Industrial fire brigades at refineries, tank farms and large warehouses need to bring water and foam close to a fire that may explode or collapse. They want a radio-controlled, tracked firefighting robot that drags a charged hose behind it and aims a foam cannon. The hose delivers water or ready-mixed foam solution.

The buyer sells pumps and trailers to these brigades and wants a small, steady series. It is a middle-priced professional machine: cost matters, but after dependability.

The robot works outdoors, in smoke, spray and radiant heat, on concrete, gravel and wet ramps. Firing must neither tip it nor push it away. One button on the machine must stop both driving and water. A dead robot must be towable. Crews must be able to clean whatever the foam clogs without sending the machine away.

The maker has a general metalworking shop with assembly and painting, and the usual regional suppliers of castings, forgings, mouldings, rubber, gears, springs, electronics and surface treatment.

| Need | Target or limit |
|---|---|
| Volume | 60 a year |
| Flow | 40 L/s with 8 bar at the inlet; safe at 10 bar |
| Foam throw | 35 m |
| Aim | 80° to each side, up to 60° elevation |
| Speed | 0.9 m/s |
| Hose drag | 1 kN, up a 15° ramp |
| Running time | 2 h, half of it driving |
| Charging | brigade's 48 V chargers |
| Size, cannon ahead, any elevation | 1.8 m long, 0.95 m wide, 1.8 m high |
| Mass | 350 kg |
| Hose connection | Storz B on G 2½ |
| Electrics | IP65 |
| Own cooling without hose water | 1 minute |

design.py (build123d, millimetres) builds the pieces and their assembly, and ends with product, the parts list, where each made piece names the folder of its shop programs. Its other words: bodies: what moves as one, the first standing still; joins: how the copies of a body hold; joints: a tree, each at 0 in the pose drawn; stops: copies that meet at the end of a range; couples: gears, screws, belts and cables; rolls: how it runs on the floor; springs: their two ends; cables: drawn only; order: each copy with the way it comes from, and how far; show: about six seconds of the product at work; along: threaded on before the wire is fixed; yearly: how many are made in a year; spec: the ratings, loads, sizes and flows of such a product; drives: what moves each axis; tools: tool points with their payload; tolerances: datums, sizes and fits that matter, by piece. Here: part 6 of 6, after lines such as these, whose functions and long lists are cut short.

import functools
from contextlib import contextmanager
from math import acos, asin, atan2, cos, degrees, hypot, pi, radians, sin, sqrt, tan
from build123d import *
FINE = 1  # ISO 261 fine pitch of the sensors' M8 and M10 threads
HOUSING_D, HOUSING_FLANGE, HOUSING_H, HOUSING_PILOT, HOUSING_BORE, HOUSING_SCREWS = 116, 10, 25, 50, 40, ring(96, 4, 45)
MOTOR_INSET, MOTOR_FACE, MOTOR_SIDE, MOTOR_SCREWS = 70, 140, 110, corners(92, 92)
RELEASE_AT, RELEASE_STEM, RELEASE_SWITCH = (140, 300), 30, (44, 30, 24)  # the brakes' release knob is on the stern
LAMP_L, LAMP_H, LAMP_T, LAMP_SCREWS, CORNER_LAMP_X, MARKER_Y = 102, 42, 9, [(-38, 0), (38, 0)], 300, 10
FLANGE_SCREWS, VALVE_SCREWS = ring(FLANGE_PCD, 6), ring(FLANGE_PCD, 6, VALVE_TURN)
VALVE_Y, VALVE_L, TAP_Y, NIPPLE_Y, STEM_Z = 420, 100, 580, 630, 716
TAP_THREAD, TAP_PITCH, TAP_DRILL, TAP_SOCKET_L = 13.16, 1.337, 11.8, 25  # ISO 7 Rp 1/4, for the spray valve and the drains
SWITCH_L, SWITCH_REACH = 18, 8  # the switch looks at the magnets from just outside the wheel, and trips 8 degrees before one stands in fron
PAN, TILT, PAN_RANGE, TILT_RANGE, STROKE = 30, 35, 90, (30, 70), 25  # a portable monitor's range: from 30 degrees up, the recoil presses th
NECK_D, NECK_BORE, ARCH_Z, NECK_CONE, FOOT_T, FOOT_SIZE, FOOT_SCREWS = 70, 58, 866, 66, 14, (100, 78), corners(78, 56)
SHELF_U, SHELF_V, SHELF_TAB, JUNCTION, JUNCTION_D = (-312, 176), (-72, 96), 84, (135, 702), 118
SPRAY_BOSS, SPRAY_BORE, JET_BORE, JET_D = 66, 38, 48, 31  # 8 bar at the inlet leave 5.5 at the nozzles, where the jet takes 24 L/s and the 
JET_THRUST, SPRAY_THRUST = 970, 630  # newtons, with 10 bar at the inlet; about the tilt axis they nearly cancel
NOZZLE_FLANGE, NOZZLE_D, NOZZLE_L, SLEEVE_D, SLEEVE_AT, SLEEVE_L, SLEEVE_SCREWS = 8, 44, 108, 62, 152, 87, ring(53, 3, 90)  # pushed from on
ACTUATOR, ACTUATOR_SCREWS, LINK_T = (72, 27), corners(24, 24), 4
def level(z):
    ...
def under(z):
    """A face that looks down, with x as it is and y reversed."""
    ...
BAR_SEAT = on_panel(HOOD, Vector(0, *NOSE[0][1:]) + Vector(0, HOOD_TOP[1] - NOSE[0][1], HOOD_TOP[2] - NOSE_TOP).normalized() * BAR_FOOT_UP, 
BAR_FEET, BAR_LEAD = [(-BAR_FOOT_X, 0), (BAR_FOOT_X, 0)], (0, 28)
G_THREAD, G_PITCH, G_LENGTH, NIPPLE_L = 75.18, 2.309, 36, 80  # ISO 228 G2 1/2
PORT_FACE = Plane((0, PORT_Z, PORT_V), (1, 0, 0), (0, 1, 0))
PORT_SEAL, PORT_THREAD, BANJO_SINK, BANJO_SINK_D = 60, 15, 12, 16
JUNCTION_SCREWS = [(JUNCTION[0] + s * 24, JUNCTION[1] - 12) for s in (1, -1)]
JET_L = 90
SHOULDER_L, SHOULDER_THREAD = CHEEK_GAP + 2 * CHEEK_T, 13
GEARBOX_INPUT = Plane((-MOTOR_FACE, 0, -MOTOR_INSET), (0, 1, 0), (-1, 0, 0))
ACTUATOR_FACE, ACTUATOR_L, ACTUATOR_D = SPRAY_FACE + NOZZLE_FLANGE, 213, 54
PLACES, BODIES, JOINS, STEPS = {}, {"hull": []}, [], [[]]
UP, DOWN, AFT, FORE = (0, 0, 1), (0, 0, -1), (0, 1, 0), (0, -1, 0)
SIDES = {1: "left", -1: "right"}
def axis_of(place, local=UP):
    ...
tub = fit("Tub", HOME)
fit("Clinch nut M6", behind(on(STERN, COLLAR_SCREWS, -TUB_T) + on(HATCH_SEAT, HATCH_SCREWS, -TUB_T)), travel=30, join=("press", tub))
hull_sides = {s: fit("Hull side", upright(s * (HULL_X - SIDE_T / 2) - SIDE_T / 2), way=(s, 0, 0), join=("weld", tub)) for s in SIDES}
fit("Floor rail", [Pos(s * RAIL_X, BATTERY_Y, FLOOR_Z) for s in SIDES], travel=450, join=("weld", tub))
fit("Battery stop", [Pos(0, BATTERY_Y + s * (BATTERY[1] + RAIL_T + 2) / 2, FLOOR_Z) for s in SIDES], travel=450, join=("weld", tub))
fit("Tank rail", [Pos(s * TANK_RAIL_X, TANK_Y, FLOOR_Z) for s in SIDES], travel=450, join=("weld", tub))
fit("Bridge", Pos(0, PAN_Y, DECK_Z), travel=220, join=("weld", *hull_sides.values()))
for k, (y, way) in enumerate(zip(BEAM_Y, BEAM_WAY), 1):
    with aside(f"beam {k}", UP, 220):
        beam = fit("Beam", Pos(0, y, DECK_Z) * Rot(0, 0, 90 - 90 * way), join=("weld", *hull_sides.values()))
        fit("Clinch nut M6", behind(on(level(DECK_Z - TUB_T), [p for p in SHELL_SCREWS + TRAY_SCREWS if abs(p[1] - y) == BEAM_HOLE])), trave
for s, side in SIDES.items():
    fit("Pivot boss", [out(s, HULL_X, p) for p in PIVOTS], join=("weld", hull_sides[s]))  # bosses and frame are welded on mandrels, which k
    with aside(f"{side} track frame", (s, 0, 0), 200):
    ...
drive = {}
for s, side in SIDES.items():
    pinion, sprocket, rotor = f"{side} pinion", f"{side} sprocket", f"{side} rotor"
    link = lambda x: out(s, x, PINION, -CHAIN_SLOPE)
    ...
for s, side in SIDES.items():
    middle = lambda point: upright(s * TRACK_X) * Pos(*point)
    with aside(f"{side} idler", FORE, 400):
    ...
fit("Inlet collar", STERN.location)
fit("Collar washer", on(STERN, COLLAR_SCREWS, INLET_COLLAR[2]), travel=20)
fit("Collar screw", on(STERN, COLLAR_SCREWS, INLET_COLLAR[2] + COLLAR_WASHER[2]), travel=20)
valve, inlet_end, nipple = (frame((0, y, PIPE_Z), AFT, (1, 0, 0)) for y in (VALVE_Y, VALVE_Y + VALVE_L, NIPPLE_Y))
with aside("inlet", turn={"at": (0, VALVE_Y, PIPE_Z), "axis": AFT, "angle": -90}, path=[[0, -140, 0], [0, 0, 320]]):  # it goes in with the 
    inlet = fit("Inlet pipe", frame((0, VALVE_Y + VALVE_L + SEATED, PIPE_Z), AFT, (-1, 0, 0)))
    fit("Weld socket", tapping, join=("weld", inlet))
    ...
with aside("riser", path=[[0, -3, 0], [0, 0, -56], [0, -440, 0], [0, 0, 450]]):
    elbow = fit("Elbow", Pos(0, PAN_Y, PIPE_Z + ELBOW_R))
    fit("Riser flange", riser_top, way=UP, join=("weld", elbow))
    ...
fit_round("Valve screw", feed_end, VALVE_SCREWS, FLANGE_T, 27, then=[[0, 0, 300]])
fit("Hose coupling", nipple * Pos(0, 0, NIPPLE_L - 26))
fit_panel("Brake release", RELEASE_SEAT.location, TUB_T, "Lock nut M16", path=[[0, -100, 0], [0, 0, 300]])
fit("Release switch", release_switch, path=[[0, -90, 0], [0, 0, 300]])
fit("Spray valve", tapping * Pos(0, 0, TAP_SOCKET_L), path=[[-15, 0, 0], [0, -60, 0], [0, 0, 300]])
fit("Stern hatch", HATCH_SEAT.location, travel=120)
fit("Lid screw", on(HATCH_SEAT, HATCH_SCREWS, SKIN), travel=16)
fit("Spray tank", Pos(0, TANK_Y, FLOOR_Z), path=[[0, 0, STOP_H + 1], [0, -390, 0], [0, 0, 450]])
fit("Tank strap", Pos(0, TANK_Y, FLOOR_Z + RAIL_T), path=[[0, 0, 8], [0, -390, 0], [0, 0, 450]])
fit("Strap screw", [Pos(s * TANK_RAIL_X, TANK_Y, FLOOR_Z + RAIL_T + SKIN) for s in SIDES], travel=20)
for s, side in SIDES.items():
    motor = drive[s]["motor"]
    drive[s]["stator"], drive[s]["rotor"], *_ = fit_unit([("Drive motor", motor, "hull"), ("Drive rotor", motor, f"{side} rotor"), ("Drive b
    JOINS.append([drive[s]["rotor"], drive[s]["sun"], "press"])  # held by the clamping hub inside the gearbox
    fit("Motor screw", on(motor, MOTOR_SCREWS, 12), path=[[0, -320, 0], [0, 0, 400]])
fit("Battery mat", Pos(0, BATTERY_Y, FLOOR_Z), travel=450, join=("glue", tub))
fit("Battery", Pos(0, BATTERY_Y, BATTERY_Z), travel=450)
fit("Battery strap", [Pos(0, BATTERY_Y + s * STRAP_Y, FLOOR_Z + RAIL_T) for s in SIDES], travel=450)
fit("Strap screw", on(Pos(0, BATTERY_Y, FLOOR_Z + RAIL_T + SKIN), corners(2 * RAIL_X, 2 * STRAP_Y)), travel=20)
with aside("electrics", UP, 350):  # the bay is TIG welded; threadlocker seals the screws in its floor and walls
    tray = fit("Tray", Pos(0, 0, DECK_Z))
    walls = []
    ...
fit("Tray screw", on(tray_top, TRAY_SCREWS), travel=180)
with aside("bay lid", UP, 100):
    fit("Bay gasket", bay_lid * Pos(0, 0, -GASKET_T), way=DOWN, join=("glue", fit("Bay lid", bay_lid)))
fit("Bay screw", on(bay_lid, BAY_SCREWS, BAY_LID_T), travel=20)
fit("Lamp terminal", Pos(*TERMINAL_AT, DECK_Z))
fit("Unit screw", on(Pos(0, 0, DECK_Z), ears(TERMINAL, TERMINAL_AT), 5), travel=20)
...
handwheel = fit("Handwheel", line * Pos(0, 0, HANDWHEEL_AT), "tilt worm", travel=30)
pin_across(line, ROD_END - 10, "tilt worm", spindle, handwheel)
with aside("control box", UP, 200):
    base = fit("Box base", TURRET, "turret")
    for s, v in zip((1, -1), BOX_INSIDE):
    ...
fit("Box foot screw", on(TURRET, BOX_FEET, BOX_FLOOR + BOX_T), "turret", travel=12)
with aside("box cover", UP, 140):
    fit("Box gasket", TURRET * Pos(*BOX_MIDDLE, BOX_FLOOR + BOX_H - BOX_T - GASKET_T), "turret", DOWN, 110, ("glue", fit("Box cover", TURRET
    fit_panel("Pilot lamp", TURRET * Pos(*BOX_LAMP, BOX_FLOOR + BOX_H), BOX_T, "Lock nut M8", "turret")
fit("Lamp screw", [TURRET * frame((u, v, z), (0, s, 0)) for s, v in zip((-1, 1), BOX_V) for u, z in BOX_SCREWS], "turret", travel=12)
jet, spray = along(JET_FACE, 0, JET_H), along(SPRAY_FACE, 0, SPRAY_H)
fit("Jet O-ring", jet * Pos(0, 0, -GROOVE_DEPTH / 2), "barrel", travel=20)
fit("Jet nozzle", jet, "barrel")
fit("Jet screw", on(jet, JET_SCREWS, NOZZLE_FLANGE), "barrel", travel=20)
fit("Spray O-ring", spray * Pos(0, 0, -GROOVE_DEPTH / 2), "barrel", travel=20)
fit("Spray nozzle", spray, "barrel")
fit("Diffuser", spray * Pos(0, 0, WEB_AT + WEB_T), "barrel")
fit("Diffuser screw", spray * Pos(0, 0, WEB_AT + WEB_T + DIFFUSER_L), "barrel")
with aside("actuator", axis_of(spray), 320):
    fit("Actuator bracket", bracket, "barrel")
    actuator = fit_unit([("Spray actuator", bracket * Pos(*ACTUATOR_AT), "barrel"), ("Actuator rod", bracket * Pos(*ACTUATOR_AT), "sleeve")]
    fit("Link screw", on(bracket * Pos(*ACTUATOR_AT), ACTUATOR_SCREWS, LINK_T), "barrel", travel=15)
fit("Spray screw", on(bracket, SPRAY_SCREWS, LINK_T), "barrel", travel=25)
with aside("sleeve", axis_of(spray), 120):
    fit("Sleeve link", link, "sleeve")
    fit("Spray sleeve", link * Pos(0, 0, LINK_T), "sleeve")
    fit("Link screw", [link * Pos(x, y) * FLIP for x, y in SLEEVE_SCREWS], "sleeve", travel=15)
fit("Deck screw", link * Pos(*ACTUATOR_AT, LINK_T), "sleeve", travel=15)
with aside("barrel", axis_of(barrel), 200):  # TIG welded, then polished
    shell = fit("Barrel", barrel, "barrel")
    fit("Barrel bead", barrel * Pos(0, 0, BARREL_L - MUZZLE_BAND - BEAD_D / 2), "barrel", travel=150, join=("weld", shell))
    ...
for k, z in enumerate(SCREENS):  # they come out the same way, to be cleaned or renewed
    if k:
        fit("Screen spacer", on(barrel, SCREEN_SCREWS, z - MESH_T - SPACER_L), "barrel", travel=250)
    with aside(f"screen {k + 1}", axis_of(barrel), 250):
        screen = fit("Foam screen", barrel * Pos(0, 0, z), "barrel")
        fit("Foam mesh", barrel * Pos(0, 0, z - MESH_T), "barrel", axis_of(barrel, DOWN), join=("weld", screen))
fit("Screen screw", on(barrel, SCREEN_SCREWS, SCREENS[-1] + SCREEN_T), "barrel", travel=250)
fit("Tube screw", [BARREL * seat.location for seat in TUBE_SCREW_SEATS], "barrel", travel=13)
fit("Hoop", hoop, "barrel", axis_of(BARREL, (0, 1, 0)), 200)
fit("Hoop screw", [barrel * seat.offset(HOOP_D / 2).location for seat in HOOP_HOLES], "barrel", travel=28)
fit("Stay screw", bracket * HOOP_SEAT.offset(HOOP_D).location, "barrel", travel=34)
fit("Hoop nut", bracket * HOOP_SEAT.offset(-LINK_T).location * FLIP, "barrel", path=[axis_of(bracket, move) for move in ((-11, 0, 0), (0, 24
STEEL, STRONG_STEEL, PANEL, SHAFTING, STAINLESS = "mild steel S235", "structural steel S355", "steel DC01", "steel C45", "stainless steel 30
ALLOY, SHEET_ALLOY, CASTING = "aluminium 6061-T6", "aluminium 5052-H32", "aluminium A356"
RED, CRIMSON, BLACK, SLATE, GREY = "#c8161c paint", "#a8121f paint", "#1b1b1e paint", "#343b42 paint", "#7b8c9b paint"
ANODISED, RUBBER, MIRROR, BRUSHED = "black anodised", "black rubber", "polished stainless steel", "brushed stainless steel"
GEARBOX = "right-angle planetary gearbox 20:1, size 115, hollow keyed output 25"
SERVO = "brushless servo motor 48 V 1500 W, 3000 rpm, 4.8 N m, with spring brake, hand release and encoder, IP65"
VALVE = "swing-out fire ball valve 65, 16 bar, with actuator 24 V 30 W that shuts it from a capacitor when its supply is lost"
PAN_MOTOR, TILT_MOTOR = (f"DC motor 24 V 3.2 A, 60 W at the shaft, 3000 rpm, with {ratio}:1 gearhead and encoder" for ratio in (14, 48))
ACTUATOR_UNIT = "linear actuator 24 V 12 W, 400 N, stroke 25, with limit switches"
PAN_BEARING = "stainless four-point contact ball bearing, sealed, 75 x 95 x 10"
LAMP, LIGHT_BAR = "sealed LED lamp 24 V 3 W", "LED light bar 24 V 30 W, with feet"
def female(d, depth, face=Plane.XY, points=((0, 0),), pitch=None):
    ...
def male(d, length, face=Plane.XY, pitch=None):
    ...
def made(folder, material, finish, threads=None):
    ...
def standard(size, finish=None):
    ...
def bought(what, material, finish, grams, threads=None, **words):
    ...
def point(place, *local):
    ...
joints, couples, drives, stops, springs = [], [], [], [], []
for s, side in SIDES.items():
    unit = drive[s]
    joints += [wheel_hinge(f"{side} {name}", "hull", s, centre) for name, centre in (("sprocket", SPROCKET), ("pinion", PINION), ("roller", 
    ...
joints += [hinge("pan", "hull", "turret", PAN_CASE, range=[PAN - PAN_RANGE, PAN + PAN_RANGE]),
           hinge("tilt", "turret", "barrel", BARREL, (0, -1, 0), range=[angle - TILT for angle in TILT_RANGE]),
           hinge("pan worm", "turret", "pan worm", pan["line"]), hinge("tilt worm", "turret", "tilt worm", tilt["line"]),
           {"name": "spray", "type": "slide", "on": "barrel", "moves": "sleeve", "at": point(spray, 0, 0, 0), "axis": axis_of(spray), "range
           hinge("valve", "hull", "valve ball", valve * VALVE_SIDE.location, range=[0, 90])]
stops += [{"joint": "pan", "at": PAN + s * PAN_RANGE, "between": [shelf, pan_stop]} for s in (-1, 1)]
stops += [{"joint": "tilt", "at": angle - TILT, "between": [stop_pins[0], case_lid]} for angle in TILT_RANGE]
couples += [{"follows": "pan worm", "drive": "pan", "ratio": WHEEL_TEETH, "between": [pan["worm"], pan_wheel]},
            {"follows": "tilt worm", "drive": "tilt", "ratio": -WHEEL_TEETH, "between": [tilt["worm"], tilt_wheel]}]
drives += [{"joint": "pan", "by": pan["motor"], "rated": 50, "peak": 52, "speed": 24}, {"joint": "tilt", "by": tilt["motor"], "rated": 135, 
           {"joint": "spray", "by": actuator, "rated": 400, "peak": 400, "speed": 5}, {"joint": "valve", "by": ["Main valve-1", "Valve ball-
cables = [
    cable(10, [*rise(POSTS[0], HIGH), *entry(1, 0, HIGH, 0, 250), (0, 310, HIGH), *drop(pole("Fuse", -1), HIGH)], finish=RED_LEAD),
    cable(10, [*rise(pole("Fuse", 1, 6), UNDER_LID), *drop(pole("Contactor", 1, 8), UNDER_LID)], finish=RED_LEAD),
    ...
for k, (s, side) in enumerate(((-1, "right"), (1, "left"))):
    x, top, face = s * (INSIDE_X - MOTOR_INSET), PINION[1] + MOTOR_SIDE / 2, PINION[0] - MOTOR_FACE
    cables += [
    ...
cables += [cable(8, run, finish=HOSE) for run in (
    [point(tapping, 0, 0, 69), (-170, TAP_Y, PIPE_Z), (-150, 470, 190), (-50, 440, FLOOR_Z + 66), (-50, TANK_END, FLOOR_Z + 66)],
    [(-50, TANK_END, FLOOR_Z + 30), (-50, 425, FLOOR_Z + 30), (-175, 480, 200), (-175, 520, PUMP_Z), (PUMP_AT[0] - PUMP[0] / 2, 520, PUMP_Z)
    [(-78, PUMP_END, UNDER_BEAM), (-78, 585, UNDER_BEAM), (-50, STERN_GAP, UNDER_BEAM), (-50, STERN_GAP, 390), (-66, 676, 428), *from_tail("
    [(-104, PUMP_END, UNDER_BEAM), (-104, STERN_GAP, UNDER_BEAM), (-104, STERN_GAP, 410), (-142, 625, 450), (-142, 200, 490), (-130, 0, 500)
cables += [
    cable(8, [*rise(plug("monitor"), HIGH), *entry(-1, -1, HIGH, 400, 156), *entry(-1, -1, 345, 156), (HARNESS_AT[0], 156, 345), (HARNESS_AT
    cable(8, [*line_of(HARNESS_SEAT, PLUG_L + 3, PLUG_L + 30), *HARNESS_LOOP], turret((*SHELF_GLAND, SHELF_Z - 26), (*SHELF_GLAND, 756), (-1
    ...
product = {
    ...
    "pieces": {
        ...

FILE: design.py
        "Banjo": made("banjo", ALLOY, CRIMSON, female(8, PORT_THREAD, PORT_FACE, FOOT_SCREWS)),
        "Pan stem": made("pan_stem", STAINLESS, BLACK),
        "Trunnion": made("trunnion", STAINLESS, "stainless steel"),
        "Stem spacer": made("stem_spacer", ALLOY, "aluminium"),
        "Pan foot": made("pan_foot", ALLOY, CRIMSON),
        "Rod socket": made("rod_socket", ALLOY, ANODISED),
        "Jet nozzle": made("jet_nozzle", ALLOY, ANODISED),
        "Spray nozzle": made("spray_nozzle", ALLOY, ANODISED),
        "Diffuser": made("diffuser", ALLOY, ANODISED),
        "Spray sleeve": made("spray_sleeve", ALLOY, ANODISED),
        "Rod steady": made("rod_steady", STRONG_STEEL, BLACK),
        "Handwheel rod": made("handwheel_rod", SHAFTING, "blackened steel"),
        "Shelf": made("shelf", STRONG_STEEL, BLACK),
        "Box base": made("box_base", STAINLESS, BRUSHED),
        "Box cover": made("box_cover", STAINLESS, BRUSHED),
        "Sleeve link": made("sleeve_link", STAINLESS, BLACK),
        "Actuator bracket": made("actuator_bracket", STAINLESS, CRIMSON),
        "Jet tube": made("jet_tube", STAINLESS, BRUSHED),
        "Barrel": made("barrel", STAINLESS, MIRROR),
        "Rear band": made("rear_band", STAINLESS, MIRROR),
        "Muzzle band": made("muzzle_band", STAINLESS, MIRROR),
        "Barrel bead": made("barrel_bead", STAINLESS, MIRROR),
        "Spider": made("spider", STAINLESS, "stainless steel"),
        "Foam screen": made("foam_screen", STAINLESS, "stainless steel"),
        "Muzzle rim": made("muzzle_rim", "rubber EPDM", RUBBER),
        "Hoop": made("hoop", ALLOY, BLACK),
        "Fork cheek": made("fork_cheek", STRONG_STEEL, BLACK),
        "Rebound stop": made("rebound_stop", STEEL, BLACK),
        "Inlet collar": made("inlet_collar", STAINLESS, "stainless steel"),
        "Bay wall": made("bay_wall", SHEET_ALLOY, "aluminium"),
        "Bay rim": made("bay_rim", SHEET_ALLOY, "aluminium"),
        "Bay gasket": made("bay_gasket", "foam", RUBBER),
        "Bay lid": made("bay_lid", SHEET_ALLOY, "aluminium"),
        "Pan stop": made("pan_stop", STAINLESS, BLACK),
        "Box side": made("box_side", STAINLESS, BRUSHED),
        "Box gasket": made("box_gasket", "foam", RUBBER),
        "Jet breaker": made("jet_breaker", STAINLESS, "stainless steel"),
        "Idler spring": made("idler_spring", "spring steel", BLACK),
        "Idler plunger": made("idler_plunger", SHAFTING, "zinc steel"),
        "Chain pinion": made("chain_pinion", SHAFTING, "blackened steel"),
        "Bearing carrier": made("bearing_carrier", ALLOY, ANODISED),
        "Chain gasket": made("chain_gasket", "foam", RUBBER),
        "Tail ledge": made("tail_ledge", PANEL, RED),
        "Stern hatch": made("stern_hatch", PANEL, RED),
        "Screen ring": made("screen_ring", STAINLESS, "stainless steel"),
        "Block screw": standard("ISO4762 M8x20", "stainless steel"),
        "Gearbox screw": standard("ISO4762 M8x30", "stainless steel"),
        "Housing screw": standard("ISO4762 M8x25", "stainless steel"),
        "Cover screw": standard("ISO4762 M8x60", "stainless steel"),
        "Fork screw": bought("shoulder screw ISO 7379 10 x 60, M8, 12.9, zinc flake", "steel", "zinc steel", 50, male(8, SHOULDER_THREAD, level(-SHOULDER_L))),
        "Draw screw": bought("cap screw ISO 4762 M8 x 20, 8.8, with a locking patch to DIN 267-28", "steel", GREY, 14, male(8, 20)),
        "Screen screw": standard("ISO4762 M5x50", "stainless steel"),
        "Flange screw": standard("ISO4762 M8x35", "stainless steel"),
        "Valve screw": standard("ISO4762 M8x25", "stainless steel"),
        "Strap screw": standard("ISO4762 M8x10", "stainless steel"),
        "Motor screw": standard("ISO4762 M8x25", "stainless steel"),
        "Board screw": standard("ISO4762 M3x6", "stainless steel"),
        "Unit screw": standard("ISO4762 M5x12", "stainless steel"),
        "Deck screw": standard("ISO4762 M6x12", "stainless steel"),
        "Tray screw": standard("ISO4762 M6x16", "stainless steel"),
        "Foot screw": standard("ISO4762 M6x50", "stainless steel"),
        "Boss screw": standard("ISO4762 M5x16", "stainless steel"),
        "Trunnion screw": standard("ISO4762 M6x18", "stainless steel"),
        "Banjo screw": standard("ISO4762 M6x90", "stainless steel"),
        "Case lid screw": standard("ISO4762 M6x16", "stainless steel"),
        "Neck screw": standard("ISO4762 M6x25", "stainless steel"),
        "Shelf screw": standard("ISO4762 M5x12", "stainless steel"),
        "Jet screw": standard("ISO4762 M6x18", "stainless steel"),
        "Spray screw": standard("ISO4762 M5x22", "stainless steel"),
        "Diffuser screw": standard("ISO4762 M8x50", "stainless steel"),
        "Link screw": standard("ISO4762 M4x12", "stainless steel"),
        "Collar screw": standard("ISO4762 M6x18", "stainless steel"),
        "Entry screw": standard("ISO4762 M5x22", "stainless steel"),
        "Bay screw": standard("ISO4762 M4x10", "stainless steel"),
        "End screw": standard("ISO7380 M10x20", "stainless steel"),
        "Roller screw": standard("ISO7380 M10x20", "stainless steel"),
        "Plate screw M5": standard("ISO7380 M5x12", "stainless steel"),
        "Plate screw M6": standard("ISO7380 M6x16", "stainless steel"),
        "Plate screw M8": standard("ISO7380 M8x16", "stainless steel"),
        "Lamp screw": standard("ISO7380 M4x8", "stainless steel"),
        "Light bar screw": standard("ISO7380 M8x12", "stainless steel"),
        "Lid screw": standard("ISO7380 M6x10", "stainless steel"),
        "Steady screw": standard("ISO7380 M8x20", "stainless steel"),
        "Box foot screw": standard("ISO7380 M5x8", "stainless steel"),
        "Tube screw": standard("ISO7380 M6x12", "stainless steel"),
        "Hoop screw": standard("ISO7380 M6x25", "stainless steel"),
        "Stay screw": standard("ISO7380 M6x30", "stainless steel"),
        "Jack bolt": standard("ISO4017 M10x100"),
        "Housing jack": standard("ISO4017 M6x50", "stainless steel"),
        "Jack nut": standard("ISO4032 M10"),
        "Roller nut": standard("ISO7040 M16"),
        "Housing nut": standard("ISO7040 M8", "stainless steel"),
        "Fork nut": standard("ISO7040 M8"),
        "Hoop nut": standard("ISO7040 M6", "stainless steel"),
        "Dowel": standard("ISO2338 6x16", "stainless steel"),
        "Cover dowel": standard("ISO2338 6x20", "stainless steel"),
        "Drum pin": standard("ISO2338 10x80", "stainless steel"),
        "Stop pin": standard("ISO2338 10x20", "stainless steel"),
        "Port nut": standard("ISO4032 M8", "stainless steel"),
        "Port stud": standard("ROD M8x35", "stainless steel"),
        "Fork washer": standard("ISO7089 M10"),
        "End washer": bought("washer ISO 7093 10.5 x 30 x 2.5, A2", "stainless steel", "stainless steel", 12),
        "Collar washer": bought("thick washer DIN 7349 6.4 x 17 x 3, A2", "stainless steel", "stainless steel", 5),
        "Clinch nut M6": standard("CLINCH M6"),
        "Clinch nut M5": standard("CLINCH M5"),
        "Clinch nut M4": {"bought": "CLINCH M4", "material": "stainless steel 420", "finish": "stainless steel"},  # the hardened kind, for stainless sheet
        "Stand-off": {"bought": "STANDOFF M3x12", "material": "stainless steel 420", "finish": "stainless steel"},  # the hardened kind, for stainless sheet
        "Long stand-off": standard("STANDOFF M3x25"),
        "Gland": standard("GLAND M16"),
        "Magnet": standard("MAGNET 6x3"),
        "Flange O-ring": {"bought": "ORING 73x3.5", "material": "rubber NBR"},
        "Swivel O-ring": {"bought": "ORING 69x3.5", "material": "rubber NBR"},
        "Hub O-ring": {"bought": "ORING 68x3.5", "material": "rubber NBR"},
        "Port O-ring": {"bought": "ORING 60x3.5", "material": "rubber NBR"},
        "Jet O-ring": {"bought": "ORING 50x3.5", "material": "rubber NBR"},
        "Spray O-ring": {"bought": "ORING 40x3.5", "material": "rubber NBR"},
        "Bearing 6003 inner ring": standard("BEARING 6003"),
        "Bearing 6003 outer ring": standard("BEARING 6003"),
        "Bearing 6004 inner ring": standard("BEARING 6004"),
        "Bearing 6004 outer ring": standard("BEARING 6004"),
        "Bearing 6205 inner ring": standard("BEARING 6205"),
        "Bearing 6205 outer ring": standard("BEARING 6205"),
        "Bearing 6815 inner ring": bought("stainless ball bearing 6815-2RS, 75 x 95 x 10", "stainless steel", "stainless steel", 60),
        "Bearing 6815 outer ring": bought("stainless ball bearing 6815-2RS, 75 x 95 x 10", "stainless steel", "stainless steel", 90),
        "Pan bearing inner ring": bought(PAN_BEARING, "stainless steel", "stainless steel", 60),
        "Pan bearing outer ring": bought(PAN_BEARING, "stainless steel", "stainless steel", 95),
        "Bearing 7002 inner ring": bought("angular contact ball bearing 7002 AC, 15 x 32 x 9", "steel", "steel", 11),
        "Bearing 7002 outer ring": bought("angular contact ball bearing 7002 AC, 15 x 32 x 9", "steel", "steel", 19),
        "Axle nut": bought("DIN 6926 M12 flange lock nut", "steel", "zinc steel", 25, female(12, 14, level(14))),
        "Weld nut M8": bought("round weld nut M8 with pilot 11 x 4.8", "steel", "steel", 8, female(8, 9.8, level(5))),
        "Weld nut": bought("DIN 929 M6 weld nut, A2", "stainless steel", "stainless steel", 3, female(6, 5, level(5))),
        "Lock nut M8": bought("panel lock nut M8 x 0.75", "brass", "nickel", 2, female(8, 3, level(3), pitch=0.75)),
        "Lock nut M12": bought("panel lock nut M12 x 1", "brass", "nickel", 3, female(12, 3, level(3), pitch=1)),
        "Lock nut M16": bought("panel lock nut M16 x 1.5", "brass", "nickel", 4, female(16, 3, level(3), pitch=1.5)),
        "Lock nut M22": bought("panel lock nut M22 x 1.5", "brass", "nickel", 8, female(22, 3, level(3), pitch=1.5)),
        "Lock nut M24": bought("panel lock nut M24 x 1.5", "brass", "nickel", 8, female(24, 3, level(3), pitch=1.5)),
        "Lock nut M52": bought("panel lock nut M52 x 1.5", "brass", "nickel", 25, female(52, 3, level(3), pitch=1.5)),
        "Pivot bush": bought("flanged sintered bronze bush 20 x 26 x 22", "sintered bronze", "bronze", 36),
        "Rod bush": bought("flanged plain bearing 12 x 16 x 10", "acetal (POM)", "black plastic", 2),
        "Shaft seal": bought("double-lip shaft seal 25 x 40 x 7, NBR", "rubber NBR", RUBBER, 9),
        "Worm seal": bought("shaft seal 12 x 22 x 7, NBR", "rubber NBR", RUBBER, 3),
        "Gearbox key": bought("parallel key DIN 6885 A 8 x 7 x 50", "steel", "steel", 21),
        "Pinion key": bought("parallel key DIN 6885 A 8 x 7 x 50", "steel", "steel", 21),
        "Sprocket key": bought("parallel key DIN 6885 A 8 x 7 x 125", "steel", "steel", 52),
        "Wheel key": bought("parallel key DIN 6885 A 8 x 7 x 20", "steel", "steel", 8),
        "Circlip": bought("circlip DIN 471 75 x 2.5, stainless", "stainless spring steel 301", "stainless steel", 25, flexible=True),
        "Spring pin": bought("spring pin ISO 8752 4 x 20", "spring steel", "steel", 1),
        "Track": bought("endless corded rubber track, 150 wide, pitch 45", "rubber NR", RUBBER, 13000),
        "Chain": bought("roller chain ISO 606 10B-1, 46 links", "steel", "blackened steel", 690),
        "Chain wheel": bought("chain sprocket 10B-1, 19 teeth, hub 70, with taper bush 1210, keyed bore 25", "steel", "steel", 950),
        "V-ring": bought("V-ring seal VA 45, NBR", "rubber NBR", RUBBER, 6),
        "Hub seal": bought("double-lip shaft seal 70 x 85 x 6, NBR", "rubber NBR", RUBBER, 18),
        "Eye cap": bought("push-in dust cap 40, NBR", "rubber NBR", RUBBER, 4),
        "Fork roller": bought("sintered bronze bush 10 x 14 x 20", "sintered bronze", "bronze", 10),
        "Screen spacer": bought("spacer sleeve 5.3 x 10 x 35, A2", "stainless steel", "stainless steel", 15),
        "Drain valve": bought("automatic drain valve R1/4, 16 bar, that shuts above 0.3 bar", "stainless steel", "stainless steel", 35, male(TAP_THREAD, 10, pitch=TAP_PITCH)),
        "Release switch": bought("contact block for the pull knob, IP67, 24 V 4 A, with a positive-opening break contact", "PBT-GF30 V0", "black plastic", 35, female(16, RELEASE_SWITCH[2], level(RELEASE_SWITCH[2]), pitch=1.5)),
        "Gearbox": bought(GEARBOX, "aluminium", "aluminium", 5600, female(8, 20, Plane.XY, HOUSING_SCREWS) + female(8, 18, GEARBOX_INPUT, MOTOR_SCREWS)),
        "Gearbox output": bought(GEARBOX, "steel", "steel", 750),
        "Gearbox input": bought(GEARBOX, "steel", "steel", 700),
        "Drive motor": bought(SERVO, "aluminium", BLACK, 4600),
        "Drive rotor": bought(SERVO, "steel", "steel", 1900),
        "Drive brake": bought(SERVO, "steel", "zinc steel", 1300),
        "Drive encoder": bought(SERVO, "aluminium", "black plastic", 150),
        "Elbow": bought("butt-weld elbow DN65, 76.1 x 3, long radius, 304", "stainless steel", "stainless steel", 800),
        "Weld socket": bought("weld socket G1/4, 304", "stainless steel", "stainless steel", 35, female(TAP_THREAD, 13, level(TAP_SOCKET_L), pitch=TAP_PITCH)),
        "Main valve": bought(VALVE, "stainless steel", "stainless steel", 6200, female(8, 16, level(VALVE_L), VALVE_SCREWS) + female(8, 16, under(0), VALVE_SCREWS)),
        "Valve ball": bought(VALVE, "stainless steel", "stainless steel", 1100),
        "Hose coupling": bought("fire hose coupling Storz B, for 75 and 80 mm hose, female G2 1/2, with gasket", "aluminium", "aluminium", 620, female(G_THREAD, 26, level(26), pitch=G_PITCH)),
        "Spray valve": bought("solenoid valve G1/4, 16 bar, 24 V 6 W, with strainer", "brass", "brass", 320, male(TAP_THREAD, 10, pitch=TAP_PITCH)),
        "Spray tank": bought("water tank 5 L with float valve, and a dip tube from its outlet to 5 above the floor", "HDPE", "white plastic", 700),
        "Spray pump": bought("diaphragm pump 24 V 45 W, 3 L/min, with check valve", "PP", "black plastic", 800),
        "Battery": bought("LiFePO4 battery 48 V 60 Ah, IP67, with two handles, sealed plugs, protection board and thermistor", "steel", "#27457a paint", 28000),
        "Motor driver": bought("servo driver 48 V, 40 A, 100 A peak, CAN, with brake output", "aluminium", ANODISED, 900),
        "Converter": bought("DC-DC converter 48 V to 24 V, 15 A, short-circuit proof", "aluminium", "aluminium", 550),
        "Contactor": bought("DC contactor 200 A, coil 24 V 3 W", "PBT-GF30 V0", "black plastic", 430),
        "Fuse": bought("fuse holder with 150 A main fuse and 15 A branch fuse", "PBT-GF30 V0", "black plastic", 140),
        "Radio receiver": bought("radio control receiver 24 V 2 W, CAN", "ABS", "grey plastic", 130),
        "Lamp terminal": bought("potted distribution block, IP67, 2 poles, 6 ways, 20 A", "PA6 V0", "grey plastic", 90),
        "Cable entry": bought("split cable entry frame, IP66, 6 ways, with gasket and grommets", "PA6 V0", "grey plastic", 70),
        "Foam mesh": bought("woven wire mesh 304, aperture 2, wire 0.5, die-cut to a disc", "stainless steel", "stainless steel", 95),
        "Lamp": bought(LAMP, "aluminium", "#22302e plastic", 90, female(4, 7, under(0), LAMP_SCREWS)),
        "Lamp lens": bought(LAMP, "PC", "#d8dcdc plastic", 6),
        "Light bar": bought(LIGHT_BAR, "aluminium", BLACK, 1100, female(8, 14, Plane(BAR_SEAT.origin, (1, 0, 0), -BAR_SEAT.z_dir), BAR_FEET)),
        "Light bar reflector": bought(LIGHT_BAR, "PC", "#dfe3e6 plastic", 60),
        "Ranger": bought("ultrasonic ranger M22, 24 V 1 W", "brass", BLACK, 60, male(22, 20, pitch=1.5)),
        "Stop button": bought("emergency stop button 22 mm, two break contacts of 10 A", "PC", "red plastic", 60, male(22, 36, pitch=1.5)),
        "Power button": bought("latching power button 22 mm, 48 V 20 A", "stainless steel", "stainless steel", 30, male(22, 32, pitch=1.5)),
        "Charge gauge": bought("battery gauge 52 mm, 48 V", "ABS", "black plastic", 70, male(52, 28, pitch=1.5)),
        "Charging socket": bought("capped charging socket 48 V 20 A", "PA6-GF30 V0", "black plastic", 45, male(24, 24, pitch=1.5)),
        "Harness socket": bought("bulkhead socket, IP67, 4 poles, 16 A", "brass", "nickel", 40, male(22, 18, pitch=1.5) + male(20, 12, level(15), FINE)),
        "Harness plug": bought("keyed cable plug, IP67, 4 poles, 16 A", "PA6-GF30 V0", "black plastic", 30, female(20, 12, level(12), pitch=FINE)),
        "Brake release": bought("turn-to-lock pull knob with two Bowden cables", "stainless steel", "red plastic", 90, male(16, RELEASE_STEM, pitch=1.5)),
        "Antenna": bought("dome antenna 2.4 GHz", "ASA", "black plastic", 60, male(12, 14, pitch=1)),
        "Spray head": bought("deflector spray head, 1.5 L/min", "brass", "brass", 35, male(12, 16, pitch=1)),

        "Pilot lamp": bought("LED pilot lamp 24 V 0.3 W", "PC", "red plastic", 5, male(8, 14, pitch=0.75)),
        "Reference switch": bought("magnetic proximity switch M8 x 1, 24 V, omnipolar, on at 5 mT", "brass", "nickel", 15, male(8, SWITCH_L, pitch=FINE)),
        "Grease nipple": bought("grease nipple DIN 71412 M6", "stainless steel", "stainless steel", 4, male(6, 7)),
        "Pan motor": bought(PAN_MOTOR, "steel", BLACK, 1050),
        "Pan motor shaft": bought(PAN_MOTOR, "steel", "steel", 40),
        "Tilt motor": bought(TILT_MOTOR, "steel", BLACK, 1050),
        "Tilt motor shaft": bought(TILT_MOTOR, "steel", "steel", 40),
        "Handwheel": bought("solid disc handwheel 110, bore 12, without handle", "PA6-GF30", "black plastic", 130),
        "Pressure transmitter": bought("pressure transmitter 16 bar, 24 V, on a swivel elbow M10 x 1 with captive seal", "stainless steel", BLACK, 220, male(10, 9, pitch=FINE)),
        "Junction box": bought("round junction box, IP66, with screw lid", "aluminium", CRIMSON, 420, female(5, 10, under(0), [(u - JUNCTION[0], z - JUNCTION[1]) for u, z in JUNCTION_SCREWS])),
        "Spray actuator": bought(ACTUATOR_UNIT, "aluminium", CRIMSON, 800, female(4, 10, Plane.XY, ACTUATOR_SCREWS)),
        "Actuator rod": bought(ACTUATOR_UNIT, "stainless steel", "stainless steel", 65, female(6, 14, level(SLEEVE_AT - LINK_T - ACTUATOR_FACE))),
    },
    "tolerances": {"together": [["Hull side", "Cover block"]]},  # their dowel holes are reamed through both, with the cover lined up on its shafts
    "bodies": BODIES,
    "joins": JOINS,
    "joints": joints,
    "couples": couples,
    "drives": drives,
    "stops": stops,
    "springs": springs,
    "cables": cables,
    "order": STEPS[0],
    "rolls": {"along": FORE, "wheels": [[f"{side} sprocket", drive[s]["drum"]] for s, side in SIDES.items()]},
    "tools": [{"on": "Jet nozzle-1", "at": point(jet, 0, 0, JET_L), "payload_kg": 3}],  # the water in the monitor; the jet's reaction stands under loads
    "show": [{"move": {"roll": 400, "valve": 90}, "seconds": 1.5}, {"light": True, "seconds": 0.3}, {"move": {"pan": 75, "tilt": -5, "valve": 0}, "seconds": 1.5},
             {"move": {"pan": -40, "tilt": 30, "spray": STROKE}, "seconds": 2}, {"move": {"pan": 0, "tilt": 0, "spray": 0}, "seconds": 1}],
    "spec": {"grams": 300000,
             "volts": 48, "run_hours": 2,
             "ip": 65,  # of the electrics' bay, the control box and the units outside them; the hull round them is vented and drained
             "mates": [["Inlet nipple-1", "G2 1/2"]],
             "loads": [{"on": "Jet nozzle-1", "newtons": JET_THRUST, "way": axis_of(jet, DOWN), "at": point(jet, 0, 0, JET_L)},
                       {"on": "Spray nozzle-1", "newtons": SPRAY_THRUST, "way": axis_of(spray, DOWN), "at": point(spray, 0, 0, NOZZLE_L)}, {"in": "Outlet body-1", "bar": 10}],
             "flows": [{"of": "water", "bar": 8, "in": point(nipple, 0, 0, NIPPLE_L - 5), "out": point(jet, 0, 0, JET_L - 5), "open": {"valve": 0}, "shut": {"valve": 90}, "bore": JET_D - 1}]},
}
